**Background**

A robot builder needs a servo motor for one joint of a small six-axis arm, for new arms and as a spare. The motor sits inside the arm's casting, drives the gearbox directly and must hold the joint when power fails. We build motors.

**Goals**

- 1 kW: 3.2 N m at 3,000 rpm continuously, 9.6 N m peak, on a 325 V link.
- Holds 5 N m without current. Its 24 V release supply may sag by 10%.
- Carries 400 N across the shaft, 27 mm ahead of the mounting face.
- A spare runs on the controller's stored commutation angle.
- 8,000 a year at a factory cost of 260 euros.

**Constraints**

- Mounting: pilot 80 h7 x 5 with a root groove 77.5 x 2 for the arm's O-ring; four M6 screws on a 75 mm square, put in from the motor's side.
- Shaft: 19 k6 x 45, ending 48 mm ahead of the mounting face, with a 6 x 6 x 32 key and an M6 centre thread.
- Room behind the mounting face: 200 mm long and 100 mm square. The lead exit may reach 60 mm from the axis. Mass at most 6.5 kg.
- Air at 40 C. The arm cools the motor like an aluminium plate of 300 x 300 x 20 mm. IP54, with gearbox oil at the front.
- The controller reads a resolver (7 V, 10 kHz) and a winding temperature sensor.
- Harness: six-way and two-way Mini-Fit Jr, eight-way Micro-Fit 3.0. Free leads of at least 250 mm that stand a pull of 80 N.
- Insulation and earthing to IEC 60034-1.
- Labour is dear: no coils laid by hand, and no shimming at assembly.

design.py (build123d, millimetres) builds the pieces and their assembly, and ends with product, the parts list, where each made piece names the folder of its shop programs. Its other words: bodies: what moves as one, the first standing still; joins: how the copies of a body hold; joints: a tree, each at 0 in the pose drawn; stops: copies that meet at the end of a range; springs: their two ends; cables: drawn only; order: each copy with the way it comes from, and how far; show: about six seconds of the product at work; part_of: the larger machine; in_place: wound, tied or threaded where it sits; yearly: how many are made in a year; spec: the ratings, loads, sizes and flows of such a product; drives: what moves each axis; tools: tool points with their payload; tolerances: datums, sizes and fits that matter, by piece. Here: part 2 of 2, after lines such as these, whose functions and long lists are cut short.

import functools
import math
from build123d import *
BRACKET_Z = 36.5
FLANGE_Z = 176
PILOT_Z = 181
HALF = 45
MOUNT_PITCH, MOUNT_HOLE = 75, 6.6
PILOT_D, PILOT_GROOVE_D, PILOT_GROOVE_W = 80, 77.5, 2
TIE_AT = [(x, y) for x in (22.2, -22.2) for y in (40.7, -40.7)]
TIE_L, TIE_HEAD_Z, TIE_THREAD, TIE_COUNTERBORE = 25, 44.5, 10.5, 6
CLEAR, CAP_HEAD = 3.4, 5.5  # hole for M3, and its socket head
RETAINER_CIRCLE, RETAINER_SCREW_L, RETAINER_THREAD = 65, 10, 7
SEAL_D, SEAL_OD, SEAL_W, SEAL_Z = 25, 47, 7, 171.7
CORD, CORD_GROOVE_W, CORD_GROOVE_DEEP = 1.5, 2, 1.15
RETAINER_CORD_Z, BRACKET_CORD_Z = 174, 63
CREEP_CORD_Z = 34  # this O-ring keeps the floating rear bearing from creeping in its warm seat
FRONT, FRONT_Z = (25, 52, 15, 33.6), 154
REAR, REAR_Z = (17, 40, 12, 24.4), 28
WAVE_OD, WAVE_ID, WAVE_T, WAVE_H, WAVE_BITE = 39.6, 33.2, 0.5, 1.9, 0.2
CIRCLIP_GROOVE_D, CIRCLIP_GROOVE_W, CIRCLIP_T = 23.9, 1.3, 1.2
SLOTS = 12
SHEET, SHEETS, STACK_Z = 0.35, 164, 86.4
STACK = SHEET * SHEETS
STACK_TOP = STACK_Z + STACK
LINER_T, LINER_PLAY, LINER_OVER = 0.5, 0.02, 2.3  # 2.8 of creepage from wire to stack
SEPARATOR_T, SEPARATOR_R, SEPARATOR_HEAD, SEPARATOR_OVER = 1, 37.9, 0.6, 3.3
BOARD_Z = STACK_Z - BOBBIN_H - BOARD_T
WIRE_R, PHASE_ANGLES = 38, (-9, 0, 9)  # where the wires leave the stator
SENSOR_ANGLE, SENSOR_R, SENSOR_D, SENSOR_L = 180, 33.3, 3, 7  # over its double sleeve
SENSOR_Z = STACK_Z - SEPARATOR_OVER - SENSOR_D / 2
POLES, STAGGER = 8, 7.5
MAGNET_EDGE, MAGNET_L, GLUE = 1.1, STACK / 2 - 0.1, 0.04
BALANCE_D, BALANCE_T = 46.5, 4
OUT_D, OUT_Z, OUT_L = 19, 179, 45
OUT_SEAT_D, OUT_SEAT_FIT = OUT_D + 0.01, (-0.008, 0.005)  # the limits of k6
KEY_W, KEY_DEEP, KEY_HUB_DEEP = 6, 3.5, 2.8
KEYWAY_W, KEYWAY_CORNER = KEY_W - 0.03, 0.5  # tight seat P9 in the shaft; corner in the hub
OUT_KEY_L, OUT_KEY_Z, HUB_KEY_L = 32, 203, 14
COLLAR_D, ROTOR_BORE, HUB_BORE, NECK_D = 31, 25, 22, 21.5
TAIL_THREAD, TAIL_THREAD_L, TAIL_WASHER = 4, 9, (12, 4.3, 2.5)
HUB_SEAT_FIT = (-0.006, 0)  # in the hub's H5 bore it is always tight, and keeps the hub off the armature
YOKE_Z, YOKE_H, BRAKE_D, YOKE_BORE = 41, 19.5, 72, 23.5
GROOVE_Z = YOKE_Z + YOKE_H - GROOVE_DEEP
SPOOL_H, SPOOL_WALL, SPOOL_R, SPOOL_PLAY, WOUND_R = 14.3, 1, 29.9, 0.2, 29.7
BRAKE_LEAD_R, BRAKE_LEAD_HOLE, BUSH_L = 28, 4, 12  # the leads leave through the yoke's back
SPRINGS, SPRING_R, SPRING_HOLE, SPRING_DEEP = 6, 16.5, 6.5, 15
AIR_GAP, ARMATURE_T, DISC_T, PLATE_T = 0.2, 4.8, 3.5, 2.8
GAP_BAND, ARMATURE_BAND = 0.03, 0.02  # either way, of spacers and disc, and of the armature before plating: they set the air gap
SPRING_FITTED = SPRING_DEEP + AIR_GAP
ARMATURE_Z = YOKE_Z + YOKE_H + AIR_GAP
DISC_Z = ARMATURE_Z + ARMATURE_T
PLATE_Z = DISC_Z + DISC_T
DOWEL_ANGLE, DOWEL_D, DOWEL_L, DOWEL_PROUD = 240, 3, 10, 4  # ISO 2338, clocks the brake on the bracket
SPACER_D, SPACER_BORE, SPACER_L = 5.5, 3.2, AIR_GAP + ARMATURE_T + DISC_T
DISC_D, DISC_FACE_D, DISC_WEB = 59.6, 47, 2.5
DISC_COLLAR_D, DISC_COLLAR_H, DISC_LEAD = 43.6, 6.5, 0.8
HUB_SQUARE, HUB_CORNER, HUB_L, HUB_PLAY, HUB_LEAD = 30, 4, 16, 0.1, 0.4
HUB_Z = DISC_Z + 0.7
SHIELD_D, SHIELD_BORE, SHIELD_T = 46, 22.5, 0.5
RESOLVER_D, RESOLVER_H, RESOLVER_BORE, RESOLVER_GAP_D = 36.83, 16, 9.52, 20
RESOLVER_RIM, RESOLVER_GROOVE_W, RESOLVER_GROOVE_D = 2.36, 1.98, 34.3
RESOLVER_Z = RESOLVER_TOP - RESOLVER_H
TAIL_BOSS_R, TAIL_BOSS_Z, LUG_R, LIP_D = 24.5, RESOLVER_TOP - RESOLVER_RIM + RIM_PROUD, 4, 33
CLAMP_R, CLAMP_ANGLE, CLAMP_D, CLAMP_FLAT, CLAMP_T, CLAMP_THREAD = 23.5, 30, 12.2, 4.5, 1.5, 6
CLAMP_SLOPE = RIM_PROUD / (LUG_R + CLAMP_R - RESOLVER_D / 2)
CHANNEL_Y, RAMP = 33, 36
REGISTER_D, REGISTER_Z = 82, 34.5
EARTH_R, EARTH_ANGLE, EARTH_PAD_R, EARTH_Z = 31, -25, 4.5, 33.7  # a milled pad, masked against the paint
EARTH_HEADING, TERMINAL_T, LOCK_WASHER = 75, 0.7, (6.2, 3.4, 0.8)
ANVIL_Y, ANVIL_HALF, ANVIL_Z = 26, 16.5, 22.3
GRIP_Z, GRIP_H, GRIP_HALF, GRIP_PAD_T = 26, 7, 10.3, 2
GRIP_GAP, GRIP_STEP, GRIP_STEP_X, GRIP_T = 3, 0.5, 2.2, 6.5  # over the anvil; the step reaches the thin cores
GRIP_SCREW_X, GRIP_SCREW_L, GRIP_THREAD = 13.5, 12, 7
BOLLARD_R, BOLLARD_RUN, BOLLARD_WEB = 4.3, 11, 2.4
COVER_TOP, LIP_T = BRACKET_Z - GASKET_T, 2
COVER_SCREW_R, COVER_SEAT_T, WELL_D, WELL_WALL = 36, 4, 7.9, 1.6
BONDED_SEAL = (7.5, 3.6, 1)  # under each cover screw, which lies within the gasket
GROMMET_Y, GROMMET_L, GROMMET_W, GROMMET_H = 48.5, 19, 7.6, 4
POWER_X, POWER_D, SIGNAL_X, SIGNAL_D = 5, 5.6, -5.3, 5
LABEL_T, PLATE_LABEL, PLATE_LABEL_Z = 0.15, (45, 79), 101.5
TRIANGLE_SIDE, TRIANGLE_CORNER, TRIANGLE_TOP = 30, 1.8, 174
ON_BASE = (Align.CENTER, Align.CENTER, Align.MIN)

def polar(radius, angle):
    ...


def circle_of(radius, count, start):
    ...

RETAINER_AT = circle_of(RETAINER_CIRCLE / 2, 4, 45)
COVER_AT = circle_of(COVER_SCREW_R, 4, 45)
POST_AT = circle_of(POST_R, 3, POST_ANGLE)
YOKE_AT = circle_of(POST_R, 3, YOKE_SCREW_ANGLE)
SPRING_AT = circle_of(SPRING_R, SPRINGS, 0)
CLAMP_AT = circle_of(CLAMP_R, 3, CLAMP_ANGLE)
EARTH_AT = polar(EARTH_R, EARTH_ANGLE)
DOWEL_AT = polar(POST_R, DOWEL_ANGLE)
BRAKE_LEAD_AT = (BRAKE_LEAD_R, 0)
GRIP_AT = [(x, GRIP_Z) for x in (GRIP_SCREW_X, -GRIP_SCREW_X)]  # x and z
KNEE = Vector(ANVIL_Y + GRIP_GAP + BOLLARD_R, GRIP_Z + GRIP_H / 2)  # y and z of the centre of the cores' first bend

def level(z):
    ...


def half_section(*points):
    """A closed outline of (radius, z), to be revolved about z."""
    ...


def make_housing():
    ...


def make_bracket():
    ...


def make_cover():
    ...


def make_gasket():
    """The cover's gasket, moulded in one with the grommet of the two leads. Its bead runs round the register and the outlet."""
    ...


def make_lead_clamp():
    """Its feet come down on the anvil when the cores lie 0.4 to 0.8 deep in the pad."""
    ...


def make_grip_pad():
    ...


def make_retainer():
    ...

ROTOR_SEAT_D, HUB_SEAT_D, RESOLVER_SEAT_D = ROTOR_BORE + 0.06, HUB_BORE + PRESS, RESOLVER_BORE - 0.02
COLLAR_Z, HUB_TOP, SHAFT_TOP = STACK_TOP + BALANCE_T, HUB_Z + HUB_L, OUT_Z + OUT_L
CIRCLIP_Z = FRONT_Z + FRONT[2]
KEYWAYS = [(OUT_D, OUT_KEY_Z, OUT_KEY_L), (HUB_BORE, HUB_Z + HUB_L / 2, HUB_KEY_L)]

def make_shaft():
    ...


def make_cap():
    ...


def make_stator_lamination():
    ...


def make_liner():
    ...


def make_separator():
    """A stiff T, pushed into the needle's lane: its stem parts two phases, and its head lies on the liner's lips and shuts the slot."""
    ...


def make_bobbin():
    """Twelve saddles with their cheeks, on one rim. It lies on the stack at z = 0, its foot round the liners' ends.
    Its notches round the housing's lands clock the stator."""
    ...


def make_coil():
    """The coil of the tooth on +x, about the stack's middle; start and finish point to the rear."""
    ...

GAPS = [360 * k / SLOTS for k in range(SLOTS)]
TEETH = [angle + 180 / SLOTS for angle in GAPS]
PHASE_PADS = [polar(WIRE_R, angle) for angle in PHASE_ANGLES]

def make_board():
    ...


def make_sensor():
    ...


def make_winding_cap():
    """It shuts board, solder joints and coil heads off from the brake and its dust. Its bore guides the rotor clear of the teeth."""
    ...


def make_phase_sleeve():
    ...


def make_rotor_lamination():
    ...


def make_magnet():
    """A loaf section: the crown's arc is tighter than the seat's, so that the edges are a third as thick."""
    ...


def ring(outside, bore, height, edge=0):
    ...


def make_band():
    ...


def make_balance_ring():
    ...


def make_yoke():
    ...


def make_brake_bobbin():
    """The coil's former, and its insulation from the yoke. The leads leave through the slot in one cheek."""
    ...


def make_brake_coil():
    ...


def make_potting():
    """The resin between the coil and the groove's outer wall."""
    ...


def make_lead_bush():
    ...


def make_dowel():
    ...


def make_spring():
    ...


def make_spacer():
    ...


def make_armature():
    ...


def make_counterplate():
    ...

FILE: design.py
def make_friction_disc(stock=0):
    """Its collar reaches through the counterplate, and has a lead-in that finds the hub."""
    step, face, collar = (DISC_T - DISC_WEB) / 2, DISC_FACE_D / 2, DISC_COLLAR_D / 2
    with BuildPart() as disc:
        revolve(half_section((0, step), (face - step, step), (face + stock, -stock), (DISC_D / 2 - 0.1, -stock), (DISC_D / 2, DISC_T / 2), (DISC_D / 2 - 0.1, DISC_T + stock),
                             (face + stock, DISC_T + stock), (face - step, DISC_T - step), (collar + 0.1, DISC_T - step), (collar, DISC_COLLAR_H), (0, DISC_COLLAR_H)), Axis.Z)
        extrude(hub_outline(HUB_PLAY - 2 * stock), amount=DISC_COLLAR_H, taper=-1 if stock else 0, mode=Mode.SUBTRACT)
        with BuildSketch(level(DISC_COLLAR_H)):
            add(hub_outline(HUB_PLAY + 2 * DISC_LEAD))
        extrude(amount=DISC_LEAD + stock + 0.2, dir=(0, 0, -1), taper=45, mode=Mode.SUBTRACT)
    return disc.part


def hub_outline(play=0):
    with BuildSketch() as square:
        RectangleRounded(HUB_SQUARE + play, HUB_SQUARE + play, HUB_CORNER + play / 2, rotation=45)
    return square.sketch


def make_hub(bore=HUB_BORE):
    with BuildPart() as hub:
        with BuildSketch(level(HUB_LEAD)):
            add(hub_outline())
        extrude(amount=HUB_L - 2 * HUB_LEAD)
        for z, way in ((HUB_LEAD, -1), (HUB_L - HUB_LEAD, 1)):
            with BuildSketch(Plane((0, 0, z), x_dir=(1, 0, 0), z_dir=(0, 0, way))):
                add(hub_outline(-0.5))
            extrude(amount=HUB_LEAD, taper=45)
        Hole(bore / 2)
        with BuildSketch():
            RectangleRounded(HUB_BORE / 2 + KEY_HUB_DEEP, KEY_W + 0.03, KEYWAY_CORNER, align=(Align.MIN, Align.CENTER))
        extrude(amount=HUB_L, mode=Mode.SUBTRACT)
    return hub.part


def make_dust_shield():
    return ring(SHIELD_D, SHIELD_BORE, SHIELD_T)


# ---------------------------------------------------------------- resolver and labels

def make_resolver_stator():
    r, groove, rim = RESOLVER_D / 2, RESOLVER_GROOVE_D / 2, RESOLVER_RIM
    side = [(r, 0), (r, rim), (groove, rim), (groove, rim + RESOLVER_GROOVE_W), (r, rim + RESOLVER_GROOVE_W)]
    with BuildPart() as stator:
        revolve(half_section((RESOLVER_GAP_D / 2 + 0.3, 0), *side, *[(x, RESOLVER_H - z) for x, z in reversed(side)], (RESOLVER_GAP_D / 2 + 0.3, RESOLVER_H)), Axis.Z)
    return stator.part


def make_resolver_rotor():
    return ring(RESOLVER_GAP_D, RESOLVER_BORE, RESOLVER_H, 0.3)


def make_clamp():
    """A lever with its heel on the lug and its round side on the resolver's rim; turned half round, the flat lets the resolver pass."""
    with BuildPart() as clamp:
        with BuildSketch() as flat:
            Circle(CLAMP_D / 2)
            with Locations((CLAMP_FLAT, 0)):
                Rectangle(CLAMP_D, CLAMP_D, align=(Align.MIN, Align.CENTER), mode=Mode.SUBTRACT)
            fillet([v for v in flat.vertices() if v.X > 0], 1)
            Circle(1.6, mode=Mode.SUBTRACT)
        extrude(amount=CLAMP_T)
    return clamp.part


def make_rating_label():
    with BuildPart() as label:
        with BuildSketch():
            RectangleRounded(*PLATE_LABEL, 2.5)
        extrude(amount=LABEL_T)
    return label.part


TRIANGLE = [(-TRIANGLE_SIDE / 2, 0), (0, -TRIANGLE_SIDE * math.sqrt(3) / 2), (TRIANGLE_SIDE / 2, 0)]


def make_warning_label():
    with BuildPart() as label:
        with BuildSketch() as flat:
            Polygon(*TRIANGLE, align=None)
            fillet(flat.vertices(), TRIANGLE_CORNER)
        extrude(amount=LABEL_T)
    return label.part


# ---------------------------------------------------------------- standard parts

def make_inner_ring(bore, outside, width, shoulder):
    return ring(shoulder, bore, width, 0.3)


def make_outer_ring(bore, outside, width, shoulder):
    r, seal, lip = outside / 2, outside / 2 - 3, shoulder / 2 + 0.3
    side = [(lip, 0.5), (seal, 0.5), (seal, 0), (r - 0.5, 0), (r, 0.5)]
    with BuildPart() as outer:
        revolve(half_section(*side, *[(x, width - z) for x, z in reversed(side)]), Axis.Z)
    return outer.part


def make_shaft_seal():
    """Its open side, with the garter spring, faces the gearbox."""
    r, h, w = SEAL_D / 2, (SEAL_OD - SEAL_D) / 2, SEAL_W
    case = [(0.95, 0), (1, 0.1), (1, 0.9), (0.95, 1), (0.84, 1), (0.8, 0.95), (0.8, 0.28)]
    lip = [(0.3, 0.28), (0.25, 0.42), (0.3, 0.56), (0.3, 0.76), (0.36, 0.8), (0.36, 0.88), (0.3, 0.95), (0.23, 0.95), (-0.02, 0.72), (0.205, 0.28), (0.22, 0.2), (-0.01, 0.1), (-0.01, 0.04), (0.22, 0)]
    with BuildPart() as seal:
        revolve(half_section(*[(r + a * h, b * w) for a, b in case], *[(r + a * w, b * w) for a, b in lip]), Axis.Z)
        with Locations((0, 0, 0.66 * w)):
            Torus(r + 0.34 * w, 0.08 * w)
    return seal.part


def make_o_ring(bore):
    with BuildPart() as o_ring:
        Torus((bore + CORD) / 2, CORD / 2)
    return o_ring.part


def make_wave_washer():
    wave, turns = (WAVE_H + WAVE_BITE - WAVE_T) / 2, [math.radians(10 * k) for k in range(36)]  # 3 high when free
    rims = [Edge.make_spline([(d / 2 * math.cos(a), d / 2 * math.sin(a), wave + wave * math.cos(3 * a)) for a in turns], periodic=True) for d in (WAVE_ID, WAVE_OD)]
    with BuildPart() as washer:
        extrude(Face.make_surface_from_curves(*rims), amount=WAVE_T, dir=(0, 0, 1))
    return washer.part


def make_circlip():
    inner, back, lug, gap, eye = CIRCLIP_GROOVE_D / 2, 3, 4.4, 4.2, 2
    across = gap / 2 + eye
    with BuildPart() as clip:
        with BuildSketch():
            with Locations((0, 0.2 * back)):
                Circle(inner + 0.8 * back)
            with Locations((-across, -0.6 * inner), (across, -0.6 * inner)):
                Rectangle(2 * eye, inner + lug, align=(Align.CENTER, Align.MAX))
            Circle(inner + lug, mode=Mode.INTERSECT)
            Circle(inner, mode=Mode.SUBTRACT)
            Rectangle(gap, inner + 2 * lug, align=(Align.CENTER, Align.MAX), mode=Mode.SUBTRACT)
            with Locations(*[(x, -math.sqrt((inner + lug - eye) ** 2 - across**2)) for x in (across, -across)]):
                Circle(eye / 2, mode=Mode.SUBTRACT)
        extrude(amount=CIRCLIP_T)
    return clip.part


def make_key(length):
    with BuildPart() as key:
        with BuildSketch():
            SlotOverall(length, KEY_W)
        extrude(amount=KEY_W)
        chamfer(key.faces().filter_by(Plane.XY).edges(), 0.3)
    return key.part


def screw(d, length, head, key, socket):
    """head: its outline from the shank outward and up to the top."""
    with BuildPart() as part:
        revolve(half_section((0, -length), (0.38 * d, -length), (d / 2, 0.12 * d - length), *head, (0, head[-1][1])), Axis.Z)
        with BuildSketch(level(head[-1][1])):
            RegularPolygon(key / 2, 6, major_radius=False)
        extrude(amount=-socket, mode=Mode.SUBTRACT)
    return part.part


def make_cap_screw(length):
    return screw(3, length, [(1.5, 0), (CAP_HEAD / 2, 0), (CAP_HEAD / 2, 2.7), (CAP_HEAD / 2 - 0.3, 3)], 2.5, 1.65)


def make_button_screw(d, length):
    return screw(d, length, [(r * d, z * d) for r, z in ((0.5, 0), (0.95, 0), (0.95, 0.08), (0.87, 0.22), (0.66, 0.42), (0.42, 0.55))], {3: 2, 4: 2.5}[d], 0.35 * d)


def make_countersunk_screw(length):
    return screw(3, length, [(1.5, -1.86), (3.36, 0)], 2, 1.3)


def make_tail_washer():
    return ring(*TAIL_WASHER)


def make_bonded_seal():
    return ring(*BONDED_SEAL)


def make_lock_washer():
    outside, bore, thickness = LOCK_WASHER
    with BuildPart() as washer:
        add(ring(outside, bore, thickness))
        with Locations(Location((outside / 2, 0, thickness / 2), (30, 0, 0))):
            Box(outside / 2, 0.25, 4 * thickness, mode=Mode.SUBTRACT)
    return washer.part


def make_ring_terminal():
    with BuildPart() as terminal:
        with BuildSketch():
            Circle(2.9)
            Rectangle(7, 3, align=(Align.MIN, Align.CENTER))
            Circle(1.6, mode=Mode.SUBTRACT)
        extrude(amount=TERMINAL_T)
        with BuildSketch(Plane.YZ.offset(5)):
            with Locations((0, 1.7)):
                Circle(1.6)
        extrude(amount=5)
    return terminal.part


def plug_ways(columns, rows, pitch):
    return [(pitch * (i - (columns - 1) / 2), pitch * (j - (rows - 1) / 2)) for j in range(rows) for i in range(columns)]


def make_plug(columns, rows, pitch, wall, length, ribs):
    """A free plug with its pins; the wires enter at z = 0. Keyed cavities, a catch for the socket's latch and pairs of grip ribs."""
    width, depth = columns * pitch + wall, rows * pitch + wall
    with BuildPart() as plug:
        Box(width, depth, length, align=ON_BASE)
        if ribs == "sides":
            with GridLocations(width, depth - PLUG_RIB, 2, 2):
                Box(2 * PLUG_RIB, PLUG_RIB, 0.45 * length, align=ON_BASE)
        else:
            with Locations(*[(side * (width - PLUG_RIB) / 2, -depth / 2) for side in (1, -1)]):
                Box(PLUG_RIB, 2 * PLUG_RIB, 0.2 * length, align=ON_BASE)
        with BuildSketch(Plane.YZ):
            Polygon((depth / 2, 0.72 * length), (depth / 2 + 0.35 * pitch, 0.72 * length), (depth / 2, 0.9 * length), align=None)
        extrude(amount=0.3 * pitch, both=True)
        with BuildSketch(level(length)):
            for k, way in enumerate(plug_ways(columns, rows, pitch)):
                with Locations(way):
                    RectangleRounded(0.88 * pitch, 0.88 * pitch, (0.05 if k % 3 else 0.25) * pitch)
                    Rectangle(0.24 * pitch, 0.24 * pitch, mode=Mode.SUBTRACT)
        extrude(amount=-0.42 * length, mode=Mode.SUBTRACT)
        with BuildSketch(level(length)):
            with Locations(*plug_ways(columns, rows, pitch)):
                Rectangle(0.5 * pitch, 0.5 * pitch)
        extrude(amount=-0.12 * length, mode=Mode.SUBTRACT)
    return plug.part


# ---------------------------------------------------------------- leads

# Plugs: columns, rows, pitch, wall, length, where the ribs stand; and where each hangs
PLUG_RIB = 1.4
SIGNAL_PLUG, SIGNAL_PLACE = (4, 2, 3, 0.85, 16.9, "sides"), Plane((-248.5, -20, 111), z_dir=(-0.62, -0.21, 0.76), x_dir=Vector(-0.62, -0.21, 0.76).cross(Vector(-0.74, 0.5, -0.45)))
POWER_PLUG, POWER_PLACE = (3, 2, 4.2, 1.2, 23.9, "back"), Plane((-174, 98, 163), z_dir=(-0.15, 0.28, 0.95), x_dir=Vector(0.15, 1, 0).cross(Vector(-0.15, 0.28, 0.95)))
BRAKE_PLUG, BRAKE_PLACE = (1, 2, 4.2, 1.2, 23.9, "back"), Plane((-188, 109, 157), z_dir=(-0.25, 0.15, 0.95), x_dir=Vector(0, 1, 0).cross(Vector(-0.25, 0.15, 0.95)))
PHASE_WIRE, BRAKE_WIRE, SIGNAL_WIRE, SENSOR_WIRE, SHRINK_SLEEVE = 1.7, 1.2, 0.9, 1.3, 1.4
SIGNAL_COLOURS = ["red", "black", "yellow", "blue", "orange", "white", "brown", "grey"]
DOWN = (0, 0, -1)
SIGNAL_WAY = [(SIGNAL_X, GROMMET_Y, BRACKET_Z), (SIGNAL_X, GROMMET_Y, 28), (-12, 49, 11), (-30, 50, 3.2), (-52, 48, 3), (-73, 44, 3), (-108, 31, 11), (-143, 16, 29), (-184, -1, 59), (-201, -10, 72), (-218, -15, 81)]
POWER_WAY = [(POWER_X, GROMMET_Y, BRACKET_Z), (POWER_X, GROMMET_Y, 28), (-2, 52, 11), (-24, 59, 4.5), (-55, 67, 10), (-88, 76, 24), (-114, 81, 38), (-134, 80, 63), (-143, 79, 82), (-152, 82, 100), (-162, 89, 119)]


def run(d, finish, points, ways):
    """A cable through points; ways: its direction at some of them, by their place in the list."""
    spots, ways = [Vector(p) for p in points], {k % len(points): way for k, way in ways.items()}
    heading = lambda k: (spots[min(k + 1, len(spots) - 1)] - spots[k]).normalized() + (spots[k] - spots[k - 1]).normalized() if 0 < k < len(spots) - 1 else spots[max(k, 1)] - spots[max(k, 1) - 1]
    return {"d": d, "finish": finish, "through": [["frame", list(p), list(Vector(ways.get(k) or heading(k)).normalized())] for k, p in enumerate(spots)]}


def tails(way, place, plug, d, colours, spread):
    """The single wires from a sleeve's end into their plug."""
    end = Vector(way[-1])
    heading = end - Vector(way[-2])
    mouth = Plane(end, z_dir=heading, x_dir=place.y_dir.cross(heading))
    return [run(d, colour + " plastic", [mouth.from_local_coords((x * spread, y * spread, 0)), place.from_local_coords((x, y, 0))], {0: heading, 1: place.z_dir})
            for (x, y), colour in zip(plug_ways(*plug[:3]), colours) if colour]


def laid(d, colour, corners, bends):
    """A core that runs straight from corner to corner, and round each at its radius in bends."""
    spots = [Vector(p) for p in corners]
    legs = [(b - a).normalized() for a, b in zip(spots, spots[1:])]
    marks = [(spots[0], legs[0])]
    for spot, before, after, bend in zip(spots[1:], legs, legs[1:], bends):
        turn, inward = math.radians(before.get_angle(after)), before.cross(after).cross(before).normalized()
        centre = spot - before * bend * math.tan(turn / 2) + inward * bend
        for a in (turn * k / 4 for k in range(5)):
            marks.append((centre + (before * math.sin(a) - inward * math.cos(a)) * bend, before * math.cos(a) + inward * math.sin(a)))
    marks.append((spots[-1], legs[-1]))
    return run(d, colour + " plastic", [spot for spot, way in marks], {k: way for k, (spot, way) in enumerate(marks)})


def sensor_start(side):
    return [Vector(r, side * (SENSOR_WIRE + 0.1) / 2, SENSOR_Z).rotate(Axis.Z, SENSOR_ANGLE) for r in (SENSOR_R, WIRE_R)]


def earth_start():
    return [Vector(*EARTH_AT, EARTH_Z - 1.7) + Vector(polar(reach, EARTH_HEADING)) for reach in (10, 10 + 3.5 * PHASE_WIRE)]


def phase_start(k):
    return [(*PHASE_PADS[k], BOARD_Z)]


def brake_start(side):
    return [(BRAKE_LEAD_R, side * (BRAKE_WIRE + 0.2) / 2, GROOVE_Z + SPOOL_WALL)]


# The cores as they lie in the lead clamp, from -x to +x: diameter, colour, start, and the level of their slack loop in the cover
CORES = [(SENSOR_WIRE, SIGNAL_COLOURS[6], sensor_start(-1), 12), (SENSOR_WIRE, SIGNAL_COLOURS[7], sensor_start(1), 10),
         *[(SIGNAL_WIRE, colour, [], RESOLVER_Z + RESOLVER_H / 2) for colour in SIGNAL_COLOURS[:6]],
         (BRAKE_WIRE, "black", brake_start(-1), 5.2), (BRAKE_WIRE, "grey", brake_start(1), 6.6),
         (PHASE_WIRE, "blue", phase_start(0), 8.2), (PHASE_WIRE, "green", earth_start(), 10.2), (PHASE_WIRE, "brown", phase_start(1), 12.2), (PHASE_WIRE, "black", phase_start(2), 14.2)]
CORE_PLAY = 0.06
CORE_PITCHES = [d + 0.15 for d, *rest in CORES]
CORE_X = [sum(CORE_PITCHES[:k]) + pitch / 2 - sum(CORE_PITCHES) / 2 for k, pitch in enumerate(CORE_PITCHES)]


def core(k):
    """From its start down into the cover, up through the clamp, over the bollard, and in two layers into its lead."""
    (d, colour, start, loop), x, layer = CORES[k], CORE_X[k], k % 2
    y = ANVIL_Y + GRIP_GAP - GRIP_STEP * (x < GRIP_STEP_X) - d / 2
    signals, pair = len(SIGNAL_COLOURS), CORE_X[k - layer:k - layer + 2]
    lead, row = (SIGNAL_X, CORE_X[:signals]) if k < signals else (POWER_X, CORE_X[signals:])
    end = (lead + (sum(pair) - row[0] - row[-1]) / 4, GROMMET_Y + (layer - 0.5) * (d + CORE_PLAY))
    wrap = BOLLARD_R + d / 2 + layer * (d + CORE_PLAY)
    on_ramp = lambda reach: KNEE.Y + wrap / math.cos(math.radians(RAMP)) + (reach - KNEE.X) * math.tan(math.radians(RAMP))
    down = [*start, (*tuple(start[-1])[:2], loop)] if start else [(x, math.sqrt((RESOLVER_D / 2) ** 2 - x * x), loop)]
    return laid(d, colour, [*down, (x, y, loop), (x, y, on_ramp(y)), (*end, on_ramp(end[1])), (*end, COVER_TOP)], [3.2 * d] * len(down) + [wrap, wrap])


# Supplies, all from the robot's controller, which also holds the drive, the brake output and the stop circuit:
#   U, V, W: inverter on a 325 V link, 4.1 A rated, 13 A peak; power plug, 0.75 mm2 cores, sleeved past the brake, connection board, 4 coils in series a phase, star.
#     46 turns a tooth give 0.79 N m an ampere and 48 V a 1000 rpm when warm: 3.2 N m at 3000 rpm, 9.6 N m at 13 A. From 4400 to 5000 rpm the drive weakens the field.
#     The rating holds on an aluminium plate of 300 x 300 x 20 in air of 40 C: 120 W of loss, housing 100 C, the class H winding 130 C.
#     Fuse, overcurrent trip and the trip on the winding's temperature are the controller's.
#   Earth: power plug, green core, ring terminal on its own screw and lock washer, on the bracket's milled and masked pad.
#     The cover is earthed through its four bosses, which its screws press bare on the bracket's bare register.
#   Brake: 24 V, 0.8 A; brake plug, two cores, brake coil. Without current the springs hold the shaft. The varistor is at the controller's output.
#   Resolver: 7 V at 10 kHz, 50 mA; signal plug, pairs for excitation, sine and cosine, to the resolver converter.
#   Winding temperature: 2 mA; signal plug, two double-insulated cores in a way of their own, KTY84 with reinforced insulation between two coil heads.
cables = [
    run(SIGNAL_D, "black rubber", SIGNAL_WAY[:-2], {0: DOWN, 1: DOWN}),
    run(SIGNAL_D + SHRINK_SLEEVE, "#3c3c3e rubber", SIGNAL_WAY[-3:], {}),
    run(POWER_D, "black rubber", POWER_WAY[:-4], {0: DOWN, 1: DOWN}),
    run(POWER_D + SHRINK_SLEEVE, "#9a9b9e rubber", POWER_WAY[-5:], {}),
    *tails(SIGNAL_WAY, SIGNAL_PLACE, SIGNAL_PLUG, SIGNAL_WIRE, SIGNAL_COLOURS[:6], 0.45),
    *tails(SIGNAL_WAY, SIGNAL_PLACE, SIGNAL_PLUG, SENSOR_WIRE, [""] * 6 + SIGNAL_COLOURS[6:], 0.45),
    *tails(POWER_WAY, POWER_PLACE, POWER_PLUG, PHASE_WIRE, ["blue", "brown", "black", "green", "", ""], 0.4),
    *tails(POWER_WAY, BRAKE_PLACE, BRAKE_PLUG, BRAKE_WIRE, ["black", "grey"], 0.9),
    *[core(k) for k in range(len(CORES))],
]


def at(x, y, z, turn=0):
    return Location((x, y, z), (0, 0, turn))


def under(x, y, z, turn=0):
    """Upside down: for what goes in from the rear."""
    return at(x, y, z, turn) * Rot(180, 0, 0)


def key_place(d, z, length):
    return Location(Plane((d / 2 - KEY_DEEP, 0, z), x_dir=(0, 0, 1), z_dir=(1, 0, 0)))


STACK_MID = STACK_Z + STACK / 2

if __name__ == "__main__":
    stator_lamination, rotor_lamination, liner, separator = make_stator_lamination(), make_rotor_lamination(), make_liner(), make_separator()
    bobbin, coil, magnet, balance_ring = make_bobbin(), make_coil(), make_magnet(), make_balance_ring()
    spring, spacer, clamp, bonded_seal, warning_label = make_spring(), make_spacer(), make_clamp(), make_bonded_seal(), make_warning_label()
    retainer_screw, tie_screw, brake_screw = make_countersunk_screw(RETAINER_SCREW_L), make_cap_screw(TIE_L), make_button_screw(3, 16)
    yoke_screw, cover_screw, small_screw, grip_screw = make_cap_screw(12), make_cap_screw(10), make_cap_screw(6), make_button_screw(3, GRIP_SCREW_L)
    sleeve = make_phase_sleeve()
    assembly = Compound(children=[
        Location() * make_housing(),  # Housing-1
        Location() * make_bracket(),  # Rear bracket-1
        Location() * make_cover(),  # Rear cover-1
        Location() * make_gasket(),  # Gasket with grommet-1
        Location() * make_retainer(),  # Retainer-1
        Location() * make_shaft(),  # Shaft-1
        at(0, 0, OUT_Z) * make_cap(),  # Shaft cap-1
        key_place(*KEYWAYS[0]) * make_key(OUT_KEY_L),  # Output key-1
        key_place(*KEYWAYS[1]) * make_key(HUB_KEY_L),  # Hub key-1
        at(0, 0, SEAL_Z) * make_shaft_seal(),  # Shaft seal-1
        at(0, 0, RETAINER_CORD_Z) * make_o_ring(49.5),  # Retainer O-ring-1
        at(0, 0, BRACKET_CORD_Z) * make_o_ring(83),  # Bracket O-ring-1
        at(0, 0, CREEP_CORD_Z) * make_o_ring(39.5),  # Rear bearing O-ring-1
        at(0, 0, FRONT_Z) * make_inner_ring(*FRONT),  # Front bearing inner ring-1
        at(0, 0, FRONT_Z) * make_outer_ring(*FRONT),  # Front bearing outer ring-1
        at(0, 0, REAR_Z) * make_inner_ring(*REAR),  # Rear bearing inner ring-1
        at(0, 0, REAR_Z) * make_outer_ring(*REAR),  # Rear bearing outer ring-1
        at(0, 0, CIRCLIP_Z) * make_circlip(),  # Circlip-1
        at(0, 0, REAR_Z - WAVE_H) * make_wave_washer(),  # Wave washer-1
        *[at(0, 0, STACK_Z + k * SHEET) * stator_lamination for k in range(SHEETS)],  # Stator lamination
        *[at(0, 0, STACK_Z - LINER_OVER, angle) * liner for angle in GAPS],  # Slot liner
        *[place * bobbin for place in (under(0, 0, STACK_Z), at(0, 0, STACK_TOP))],  # Bobbin ring
        *[at(0, 0, STACK_MID, angle) * coil for angle in TEETH],  # Stator coil
        *[at(0, 0, STACK_Z - SEPARATOR_OVER, angle) * separator for angle in GAPS],  # Phase separator
        at(*polar(SENSOR_R, SENSOR_ANGLE), SENSOR_Z, SENSOR_ANGLE) * make_sensor(),  # Temperature sensor-1
        at(0, 0, BOARD_Z) * make_board(),  # Connection board-1
        *[under(x, y, BOARD_Z) * sleeve for x, y in PHASE_PADS],  # Phase sleeve
        Location() * make_winding_cap(),  # Winding cap-1
        *[at(0, 0, STACK_TOP - (k + 1) * SHEET, STAGGER * (2 * k // SHEETS)) * rotor_lamination for k in range(SHEETS)],  # Rotor lamination
        *[at(0, 0, (STACK_TOP - 0.05 - MAGNET_L, STACK_Z + 0.05)[row], 360 * k / POLES + row * STAGGER) * magnet for row in (0, 1) for k in range(POLES)],  # Magnet
        at(0, 0, STACK_Z) * make_band(),  # Rotor band-1
        *[at(0, 0, z) * balance_ring for z in (STACK_TOP, STACK_Z - BALANCE_T)],  # Balance ring
        at(0, 0, HUB_Z) * make_hub(),  # Brake hub-1
        at(0, 0, YOKE_Z) * make_yoke(),  # Brake yoke-1
        at(*DOWEL_AT, YOKE_Z + DOWEL_PROUD - DOWEL_L) * make_dowel(),  # Brake dowel-1
        at(0, 0, GROOVE_Z) * make_brake_bobbin(),  # Brake bobbin-1
        at(0, 0, GROOVE_Z + SPOOL_WALL) * make_brake_coil(),  # Brake coil-1
        at(0, 0, GROOVE_Z) * make_potting(),  # Coil potting-1
        under(*BRAKE_LEAD_AT, GROOVE_Z) * make_lead_bush(),  # Lead bush-1
        *[at(x, y, YOKE_Z + YOKE_H - SPRING_DEEP) * spring for x, y in SPRING_AT],  # Brake spring
        at(0, 0, ARMATURE_Z) * make_armature(),  # Brake armature-1
        at(0, 0, DISC_Z) * make_friction_disc(),  # Friction disc-1
        *[at(x, y, YOKE_Z + YOKE_H) * spacer for x, y in POST_AT],  # Brake spacer
        at(0, 0, PLATE_Z) * make_counterplate(),  # Counterplate-1
        at(0, 0, YOKE_Z - SHIELD_T) * make_dust_shield(),  # Dust shield-1
        at(0, 0, RESOLVER_Z) * make_resolver_stator(),  # Resolver stator-1
        at(0, 0, RESOLVER_Z) * make_resolver_rotor(),  # Resolver rotor-1
        under(0, 0, RESOLVER_Z) * make_tail_washer(),  # Resolver washer-1
        under(0, 0, RESOLVER_Z - TAIL_WASHER[2]) * make_button_screw(TAIL_THREAD, 10),  # Resolver screw-1

        *[under(x, y, TAIL_BOSS_Z - LUG_R * CLAMP_SLOPE, CLAMP_ANGLE + 120 * k) * Rot(0, math.degrees(CLAMP_SLOPE), 0) * clamp for k, (x, y) in enumerate(CLAMP_AT)],  # Resolver clamp
        under(*EARTH_AT, EARTH_Z, EARTH_HEADING) * make_ring_terminal(),  # Earth terminal-1
        *[at(x, y, PILOT_Z - 0.04) * retainer_screw for x, y in RETAINER_AT],  # Retainer screw
        *[under(x, y, TIE_HEAD_Z) * tie_screw for x, y in TIE_AT],  # Bracket screw
        *[at(x, y, PLATE_Z + PLATE_T) * brake_screw for x, y in POST_AT],  # Counterplate screw
        *[under(x, y, REGISTER_Z) * yoke_screw for x, y in YOKE_AT],  # Yoke screw
        *[under(x, y, TAIL_BOSS_Z - CLAMP_T - (LUG_R + CAP_HEAD / 2) * CLAMP_SLOPE) * small_screw for x, y in CLAMP_AT],  # Clamp screw
        under(*EARTH_AT, EARTH_Z - TERMINAL_T) * make_lock_washer(),  # Earth washer-1
        under(*EARTH_AT, EARTH_Z - TERMINAL_T - LOCK_WASHER[2]) * make_cap_screw(8),  # Earth screw-1
        *[under(x, y, REGISTER_Z - COVER_SEAT_T) * bonded_seal for x, y in COVER_AT],  # Cover screw seal
        *[under(x, y, REGISTER_Z - COVER_SEAT_T - BONDED_SEAL[2]) * cover_screw for x, y in COVER_AT],  # Cover screw
        Location((0, ANVIL_Y, GRIP_Z), (-90, 0, 0)) * make_grip_pad(),  # Lead clamp pad-1
        Location() * make_lead_clamp(),  # Lead clamp-1
        *[Location((x, ANVIL_Y + GRIP_T, z), (-90, 0, 0)) * grip_screw for x, z in GRIP_AT],  # Lead clamp screw
        Location(Plane((HALF, 0, PLATE_LABEL_Z), x_dir=(0, 1, 0), z_dir=(1, 0, 0))) * make_rating_label(),  # Rating label-1
        *[Rot(0, 0, angle) * Location(Plane.XZ.offset(HALF)) * Pos(0, TRIANGLE_TOP) * warning_label for angle in (0, 180)],  # Warning label
        Location(SIGNAL_PLACE) * make_plug(*SIGNAL_PLUG),  # Signal plug-1
        Location(POWER_PLACE) * make_plug(*POWER_PLUG),  # Power plug-1
        Location(BRAKE_PLACE) * make_plug(*BRAKE_PLUG),  # Brake plug-1
    ])


def copies(name, count):
    return [f"{name}-{k + 1}" for k in range(count)]


def made(folder, material, finish, **more):
    return {"folder": folder, "material": material, "finish": finish, **more}


def bought(name, material, finish, grams, **more):
    return {"bought": name, "material": material, "finish": finish, "grams": grams, **more}


def thickness(radius, size, band):
    return {"features": [{"at": [radius, 0, z], "place": band / 2} for z in (0, size)]}


def put(names, way, travel):
    return {"put": [names] if isinstance(names, str) else names, "from": list(way), "travel": travel}


FRONTWARD, REARWARD = (0, 0, 1), (0, 0, -1)
PAINT = "#38393d paint"
STATOR_SHEETS, ROTOR_SHEETS = copies("Stator lamination", SHEETS), copies("Rotor lamination", SHEETS)
LINERS, COILS, SEPARATORS, MAGNETS = copies("Slot liner", SLOTS), copies("Stator coil", SLOTS), copies("Phase separator", SLOTS), copies("Magnet", 2 * POLES)
SLEEVES = copies("Phase sleeve", 3)
RESOLVER = "frameless brushless resolver size 15, 36.83 x 16, bore 9.52, 7 V 10 kHz, ratio 0.5"

product = {
    "name": "Robot axis servo motor, 90 mm flange, 3.2 N m, with brake and resolver",
    "yearly": 8000,
    "part_of": "six-axis industrial robot",
    "pieces": {
        "Housing": made("housing", "aluminium A380", PAINT),  # flange face and pilot are masked and stay bright
        "Rear bracket": made("bracket", "aluminium A380", PAINT),  # masked where it is machined, and under gasket and cover
        "Rear cover": made("cover", "aluminium A380", PAINT),  # its inside, bosses and gasket face are masked
        "Gasket with grommet": made("gasket", "rubber FKM", "black rubber"),
        "Lead clamp": made("lead_clamp", "PPS-GF40", "#d9d2b8 plastic"),
        "Lead clamp pad": made("grip_pad", "rubber FKM", "black rubber"),
        "Retainer": made("retainer", "stainless steel 303", "stainless steel"),
        "Shaft": made("shaft", "alloy steel 42CrMo4", "bright steel"),
        "Shaft cap": made("cap", "LDPE", "black plastic"),
        "Stator lamination": made("stator_lamination", "electrical steel M270-35A", "grey steel"),
        "Rotor lamination": made("rotor_lamination", "electrical steel M270-35A", "grey steel"),
        "Slot liner": made("liner", "PPSU", "#e8dfc0 plastic"),
        "Phase separator": made("separator", "PPSU", "#e8dfc0 plastic"),
        "Bobbin ring": made("bobbin", "PPS-GF40", "#d9d2b8 plastic"),
        "Winding cap": made("winding_cap", "PPS-GF40", "#d9d2b8 plastic"),
        "Connection board": made("board", "FR4", "green"),
        "Balance ring": made("balance_ring", "brass C360", "brass"),
        "Brake hub": made("hub", "sintered steel", "grey steel"),
        "Brake yoke": made("yoke", "mild steel S235", "zinc steel"),
        "Brake bobbin": made("brake_bobbin", "PPS-GF40", "#d9d2b8 plastic"),
        "Brake spring": made("spring", "spring steel", "bright steel"),
        "Brake armature": made("armature", "mild steel S235", "nickel"),
        "Friction disc": made("friction_disc", "bakelite", "#5a4632 plastic"),  # a phenolic friction compound, static friction on steel 0.35 at least
        "Brake spacer": made("spacer", "free-cutting steel 11SMnPb30", "bright steel"),
        "Counterplate": made("counterplate", "mild steel S235", "nickel"),
        "Dust shield": made("dust_shield", "galvanised steel DX51D", "zinc steel"),
        "Resolver clamp": made("clamp", "steel C45", "blackened steel"),
        "Resolver washer": made("tail_washer", "steel C45", "blackened steel"),
        "Rating label": made("rating_label", "PET", "white plastic"),
        "Warning label": made("warning_label", "PET", "#f0d530 plastic"),
        "Stator coil": bought("enamelled copper winding wire 0.75 mm, class H, 46 turns", "copper", "copper", 28.5),
        "Brake coil": bought("enamelled copper winding wire 0.3 mm, class H, 760 turns in 21 even layers, 24 V 19 W", "copper", "copper", 79),
        "Coil potting": bought("epoxy potting resin", "epoxy", "black plastic", 2.8),
        "Lead bush": bought("silicone insulating sleeve 3 x 0.5, 12 long", "silicone", "white rubber", 0.08),
        "Phase sleeve": bought("acrylic-coated glass fibre insulating sleeve 1.8 x 0.3, 42 long, 4 kV", "glass fibre", "#e8dfc0 plastic", 0.12),
        "Magnet": bought("NdFeB N42UH arc segment magnet 15 x 3.2 x 28.6, nickel plated", "neodymium", "nickel", 8.2),
        "Rotor band": bought("glass fibre banding tape 0.3 mm", "glass fibre", "#d8c890 plastic", 4),
        "Temperature sensor": bought("temperature sensor KTY84-130 in a double sleeve 3 x 7, reinforced insulation, tested at 4 kV", "glass", "white plastic", 0.1),
        "Resolver stator": bought(RESOLVER, "steel", "stainless steel", 70),
        "Resolver rotor": bought(RESOLVER, "steel", "bright steel", 27),
        "Front bearing inner ring": {"bought": "BEARING 6205"},
        "Front bearing outer ring": {"bought": "BEARING 6205"},
        "Rear bearing inner ring": {"bought": "BEARING 6203"},
        "Rear bearing outer ring": {"bought": "BEARING 6203"},
        "Shaft seal": bought("rotary shaft seal 25 x 47 x 7, type AS, FKM", "rubber FKM", "#33241f rubber", 17),
        "Retainer O-ring": {"bought": "ORING 49.5x1.5", "material": "rubber FKM"},
        "Bracket O-ring": {"bought": "ORING 83x1.5", "material": "rubber FKM"},
        "Rear bearing O-ring": {"bought": "ORING 39.5x1.5", "material": "rubber FKM"},
        "Brake dowel": {"bought": "ISO2338 3x10"},
        "Circlip": bought("shaft circlip DIN 471 25 x 1.2, groove 23.9 x 1.3", "spring steel", "blackened spring steel", 1.8, flexible=True),
        "Wave washer": bought("wave spring washer for bearing 6203, 39.6 x 33.2 x 0.5, free height 3, 70 N at 1.9", "spring steel", "bright steel", 1.4, flexible=True),
        "Output key": bought("parallel key DIN6885 A 6 x 6 x 32, steel C45", "steel C45", "bright steel", 8.7),
        "Hub key": bought("parallel key DIN6885 A 6 x 6 x 14, steel C45", "steel C45", "bright steel", 3.6),
        "Resolver screw": {"bought": "ISO7380 M4x10"},
        "Earth washer": bought("spring lock washer M3, DIN 127 B, 3.1 x 6.2 x 0.8", "spring steel", "zinc steel", 0.1),
        "Cover screw seal": bought("bonded seal M3, 3.6 x 7.5 x 1, FKM", "steel", "zinc steel", 0.2),
        "Earth terminal": bought("bare crimp ring terminal M3, 0.5-1.5 mm2", "copper", "tin", 0.6),
        # All screws but the earth's are set with thread locker
        "Retainer screw": {"bought": "ISO10642 M3x10"},
        "Bracket screw": {"bought": "ISO4762 M3x25"},
        "Counterplate screw": {"bought": "ISO7380 M3x16"},
        "Yoke screw": {"bought": "ISO4762 M3x12"},
        "Clamp screw": {"bought": "ISO4762 M3x6"},
        "Earth screw": {"bought": "ISO4762 M3x8"},
        "Lead clamp screw": {"bought": "ISO7380 M3x12"},
        "Cover screw": {"bought": "ISO4762 M3x10"},
        "Signal plug": bought("Micro-Fit 3.0 plug connector, 8-way, with crimp pins, 5 A", "PA6", "black plastic", 2),
        "Power plug": bought("Mini-Fit Jr plug connector, 6-way, with high-current crimp pins, 600 V 13 A", "PA6", "#f1efe4 plastic", 4),
        "Brake plug": bought("Mini-Fit Jr plug connector, 2-way, with crimp pins, 600 V 9 A", "PA6", "#f1efe4 plastic", 1.6),
    },
    "bodies": {
        "frame": ["Housing-1"],
        # The friction disc also floats along its hub by half the brake's gap
        "rotor": ["Shaft-1", "Shaft cap-1", "Output key-1", "Hub key-1", "Front bearing inner ring-1", "Rear bearing inner ring-1", "Circlip-1", *ROTOR_SHEETS, *MAGNETS,
                  "Rotor band-1", *copies("Balance ring", 2), "Brake hub-1", "Friction disc-1", "Resolver rotor-1", "Resolver washer-1", "Resolver screw-1"],
        "armature": ["Brake armature-1"],
    },
    "joins": [
        *[[a, b, "glue"] for stack in (STATOR_SHEETS, ROTOR_SHEETS) for a, b in zip(stack, stack[1:])],  # the strip's bonding varnish, baked
        *[[sheet, "Housing-1", "press"] for sheet in STATOR_SHEETS],  # shrunk into the heated housing, with retaining compound
        *[[sheet, "Shaft-1", "press"] for sheet in ROTOR_SHEETS],
        # The impregnating varnish binds stack, bobbin rings, liners, separators, coils, sensor, cap and sleeves into one; one neighbour of each is named
        ["Bobbin ring-1", STATOR_SHEETS[0], "glue"], ["Bobbin ring-2", STATOR_SHEETS[-1], "glue"],
        *[[liner, part, "glue"] for parts in (COILS, SEPARATORS) for liner, part in zip(LINERS, parts)],
        ["Winding cap-1", STATOR_SHEETS[0], "glue"], *[[sleeve, "Winding cap-1", "glue"] for sleeve in SLEEVES],
        *[[coil, "Bobbin ring-2", "glue"] for coil in COILS],
        *[[coil, "Connection board-1", "solder"] for coil in COILS],
        ["Temperature sensor-1", SEPARATORS[GAPS.index(SENSOR_ANGLE)], "glue"],
        *[[magnet, f"Balance ring-{k // POLES + 1}", "glue"] for k, magnet in enumerate(MAGNETS)],  # the glue bed lies on the core's sheets and runs up to this ring
        *[["Rotor band-1", magnet, "glue"] for magnet in MAGNETS],
        *[[part, "Shaft-1", "press"] for part in (*copies("Balance ring", 2), "Brake hub-1", "Front bearing inner ring-1", "Rear bearing inner ring-1", "Output key-1", "Shaft cap-1")],
        ["Circlip-1", "Shaft-1", "snap"],
        ["Shaft seal-1", "Retainer-1", "press"],
        *[["Coil potting-1", part, "glue"] for part in ("Brake yoke-1", "Brake bobbin-1", "Brake coil-1")],
        ["Brake coil-1", "Brake bobbin-1", "linked"], ["Lead bush-1", "Brake yoke-1", "press"], ["Brake dowel-1", "Rear bracket-1", "press"],
        ["Lead clamp pad-1", "Rear bracket-1", "glue"],
        *[[label, "Housing-1", "glue"] for label in ("Rating label-1", *copies("Warning label", 2))],
    ],
    "joints": [
        {"name": "shaft", "type": "hinge", "on": "frame", "moves": "rotor", "at": [0, 0, FRONT_Z + FRONT[2] / 2], "axis": [0, 0, 1]},
        {"name": "brake", "type": "slide", "on": "frame", "moves": "armature", "at": [0, 0, ARMATURE_Z], "axis": [0, 0, -1], "range": [0, AIR_GAP]},  # the brake coil pulls it against the springs
    ],
    "stops": [
        {"joint": "brake", "at": 0, "between": ["Brake armature-1", "Friction disc-1"]},
        {"joint": "brake", "at": AIR_GAP, "between": ["Brake armature-1", "Brake yoke-1"]},
    ],
    "springs": [{"copy": f"Brake spring-{k + 1}", "from": ["frame", [x, y, ARMATURE_Z - SPRING_FITTED]], "to": ["armature", [x, y, ARMATURE_Z]]} for k, (x, y) in enumerate(SPRING_AT)],
    "drives": [
        {"joint": "shaft", "by": ["Stator coil-1", "Magnet-1"], "rated": 3.2, "peak": 9.6, "speed": 18000, "brake": True},
    ],
    "tools": [{"on": "Shaft-1", "at": [0, 0, SHAFT_TOP], "payload_kg": 1}],  # a bare motor has no payload; this is the reducer's input on its shaft
    "tolerances": {
        "Housing": {"features": [{"at": [0, PILOT_D / 2, FLANGE_Z + PILOT_GROOVE_W + 1], "size": "h7"}]},
        "Shaft": {"features": [{"at": [0, OUT_SEAT_D / 2, OUT_KEY_Z], "size": list(OUT_SEAT_FIT)}, {"at": [0, HUB_SEAT_D / 2, HUB_Z + HUB_L / 2], "size": list(HUB_SEAT_FIT)}]},
        "Brake hub": {"features": [{"at": [0, HUB_BORE / 2, HUB_L / 2], "size": "H5"}]},
        "Brake spacer": thickness((SPACER_D + SPACER_BORE) / 4, SPACER_L, GAP_BAND),
        "Friction disc": thickness((DISC_D + DISC_FACE_D) / 4, DISC_T, GAP_BAND),
        "Brake armature": thickness(SPRING_R, ARMATURE_T, ARMATURE_BAND),
    },
    "cables": cables,
    "order": [
        {"group": "stator", "steps": [
            {"put": STATOR_SHEETS[:1]},
            *[put(sheet, FRONTWARD, 1) for sheet in STATOR_SHEETS[1:]],
            put(LINERS, FRONTWARD, 60),
            put("Bobbin ring-1", REARWARD, 10),
            put("Bobbin ring-2", FRONTWARD, 10),
            {"put": COILS[0::2], "in_place": "wound"},
            {"put": COILS[1::2], "in_place": "wound"},
            put(SEPARATORS, FRONTWARD, 70),
            put("Temperature sensor-1", REARWARD, 10),
            put("Connection board-1", REARWARD, 10),
            put(SLEEVES, REARWARD, 10),
            put("Winding cap-1", REARWARD, 55),
        ]},
        {"group": "rotor core", "steps": [
            {"put": ROTOR_SHEETS[:1]},
            *[put(sheet, REARWARD, 1) for sheet in ROTOR_SHEETS[1:]],
        ]},
        {"group": "rotor", "steps": [
            {"put": ["Shaft-1"]},
            put("Balance ring-1", REARWARD, 145),
            put("@rotor core", REARWARD, 140),
            put("Balance ring-2", REARWARD, 90),
            *[put(magnet, (*polar(1, 360 * k / POLES + k // POLES * STAGGER), 0), 15) for k, magnet in enumerate(MAGNETS)],
            {"put": ["Rotor band-1"], "in_place": "wound"},
            put("Hub key-1", (1, 0, 0), 20),
            put("Brake hub-1", REARWARD, 85),
        ]},
        {"group": "brake coil", "steps": [
            {"put": ["Brake bobbin-1"]},
            {"put": ["Brake coil-1"], "in_place": "wound"},
        ]},
        {"group": "brake", "steps": [
            {"put": ["Brake yoke-1"]},
            put("Lead bush-1", REARWARD, 10),
            put("@brake coil", FRONTWARD, 20),
            {"put": ["Coil potting-1"], "in_place": "poured"},
            put(copies("Brake spring", SPRINGS), FRONTWARD, 20),
            put("Brake armature-1", FRONTWARD, 10),
            put(copies("Brake spacer", 3), FRONTWARD, 10),
            put("Friction disc-1", FRONTWARD, 10),
            put("Counterplate-1", FRONTWARD, 10),
            put(copies("Counterplate screw", 3), FRONTWARD, 20),
        ]},
        {"group": "retainer", "steps": [
            {"put": ["Retainer-1"]},
            put("Shaft seal-1", FRONTWARD, 15),
            put("Retainer O-ring-1", REARWARD, 10),
        ]},
        {"group": "bracket", "steps": [
            {"put": ["Rear bracket-1"]},
            put("Brake dowel-1", FRONTWARD, 35),
            put("Bracket O-ring-1", FRONTWARD, 10),
            put("Rear bearing O-ring-1", FRONTWARD, 35),
            put("Wave washer-1", FRONTWARD, 45),
            put(["Rear bearing inner ring-1", "Rear bearing outer ring-1"], FRONTWARD, 40),
            put("Dust shield-1", FRONTWARD, 30),
            put("@brake", FRONTWARD, 35),
            put(copies("Yoke screw", 3), REARWARD, 25),
            put("Lead clamp pad-1", (0, 1, 0), 10),
        ]},
        {"group": "rotor with bracket", "steps": [
            {"put": ["@rotor"]},  # it stands on its collar in a tube anvil
            put("@bracket", REARWARD, 70),  # the brake is released, so that its disc floats onto the hub; the press reaches the inner ring through the lip
        ]},
        {"put": ["Housing-1"]},
        put("@stator", REARWARD, 95),
        put(["Front bearing inner ring-1", "Front bearing outer ring-1"], FRONTWARD, 30),
        # A sleeve on the shaft's end runs in the bearing before the magnets reach the stack; the press pushes on the shaft's tail and backs the inner ring.
        put("@rotor with bracket", REARWARD, 195),
        put(copies("Bracket screw", 4), REARWARD, 40),
        put("Circlip-1", FRONTWARD, 60),
        put("@retainer", FRONTWARD, 60),
        put(copies("Retainer screw", 4), FRONTWARD, 15),
        put(["Resolver stator-1", "Resolver rotor-1"], REARWARD, 25),
        put("Resolver washer-1", REARWARD, 10),
        put("Resolver screw-1", REARWARD, 15),
        *[put(f"Resolver clamp-{k + 1}", (x, y, 0), 10) for k, (x, y) in enumerate(circle_of(1, 3, CLAMP_ANGLE))],
        put(copies("Clamp screw", 3), REARWARD, 15),
        put("Earth terminal-1", REARWARD, 15),
        put("Earth washer-1", REARWARD, 15),
        put("Earth screw-1", REARWARD, 15),
        put("Lead clamp-1", REARWARD, 35),
        put(copies("Lead clamp screw", 2), (0, 1, 0), 20),
        put("Gasket with grommet-1", REARWARD, 40),
        put("Rear cover-1", REARWARD, 40),
        put(copies("Cover screw seal", 4), REARWARD, 35),
        put(copies("Cover screw", 4), REARWARD, 45),
        put(["Signal plug-1", "Power plug-1", "Brake plug-1"], FRONTWARD, 20),  # crimped onto the leads once these are through grommet and cover
        put("Output key-1", (1, 0, 0), 15),
        put("Shaft cap-1", FRONTWARD, 50),
        put("Rating label-1", (1, 0, 0), 10),
        put("Warning label-1", (0, -1, 0), 10),
        put("Warning label-2", (0, 1, 0), 10),
    ],
    "show": [
        {"move": {"brake": AIR_GAP}, "seconds": 0.5},
        {"move": {"shaft": 1080}, "seconds": 2.5},
        {"move": {"shaft": 180}, "seconds": 1.7},
        {"move": {"shaft": 0}, "seconds": 0.8},
        {"move": {"brake": 0}, "seconds": 0.5},
    ],
    "spec": {
        "grams": 5746,
        "volts": 230, "watts": 1000, "ip": 54,
        "mates": [["Housing-1", f"holes {MOUNT_PITCH}"]],
        "loads": [{"joint": "shaft", "newton_metres": 9.6}, {"on": "Shaft-1", "newtons": 400, "way": [0, 1, 0], "at": [0, 0, OUT_KEY_Z]}],
    },
}
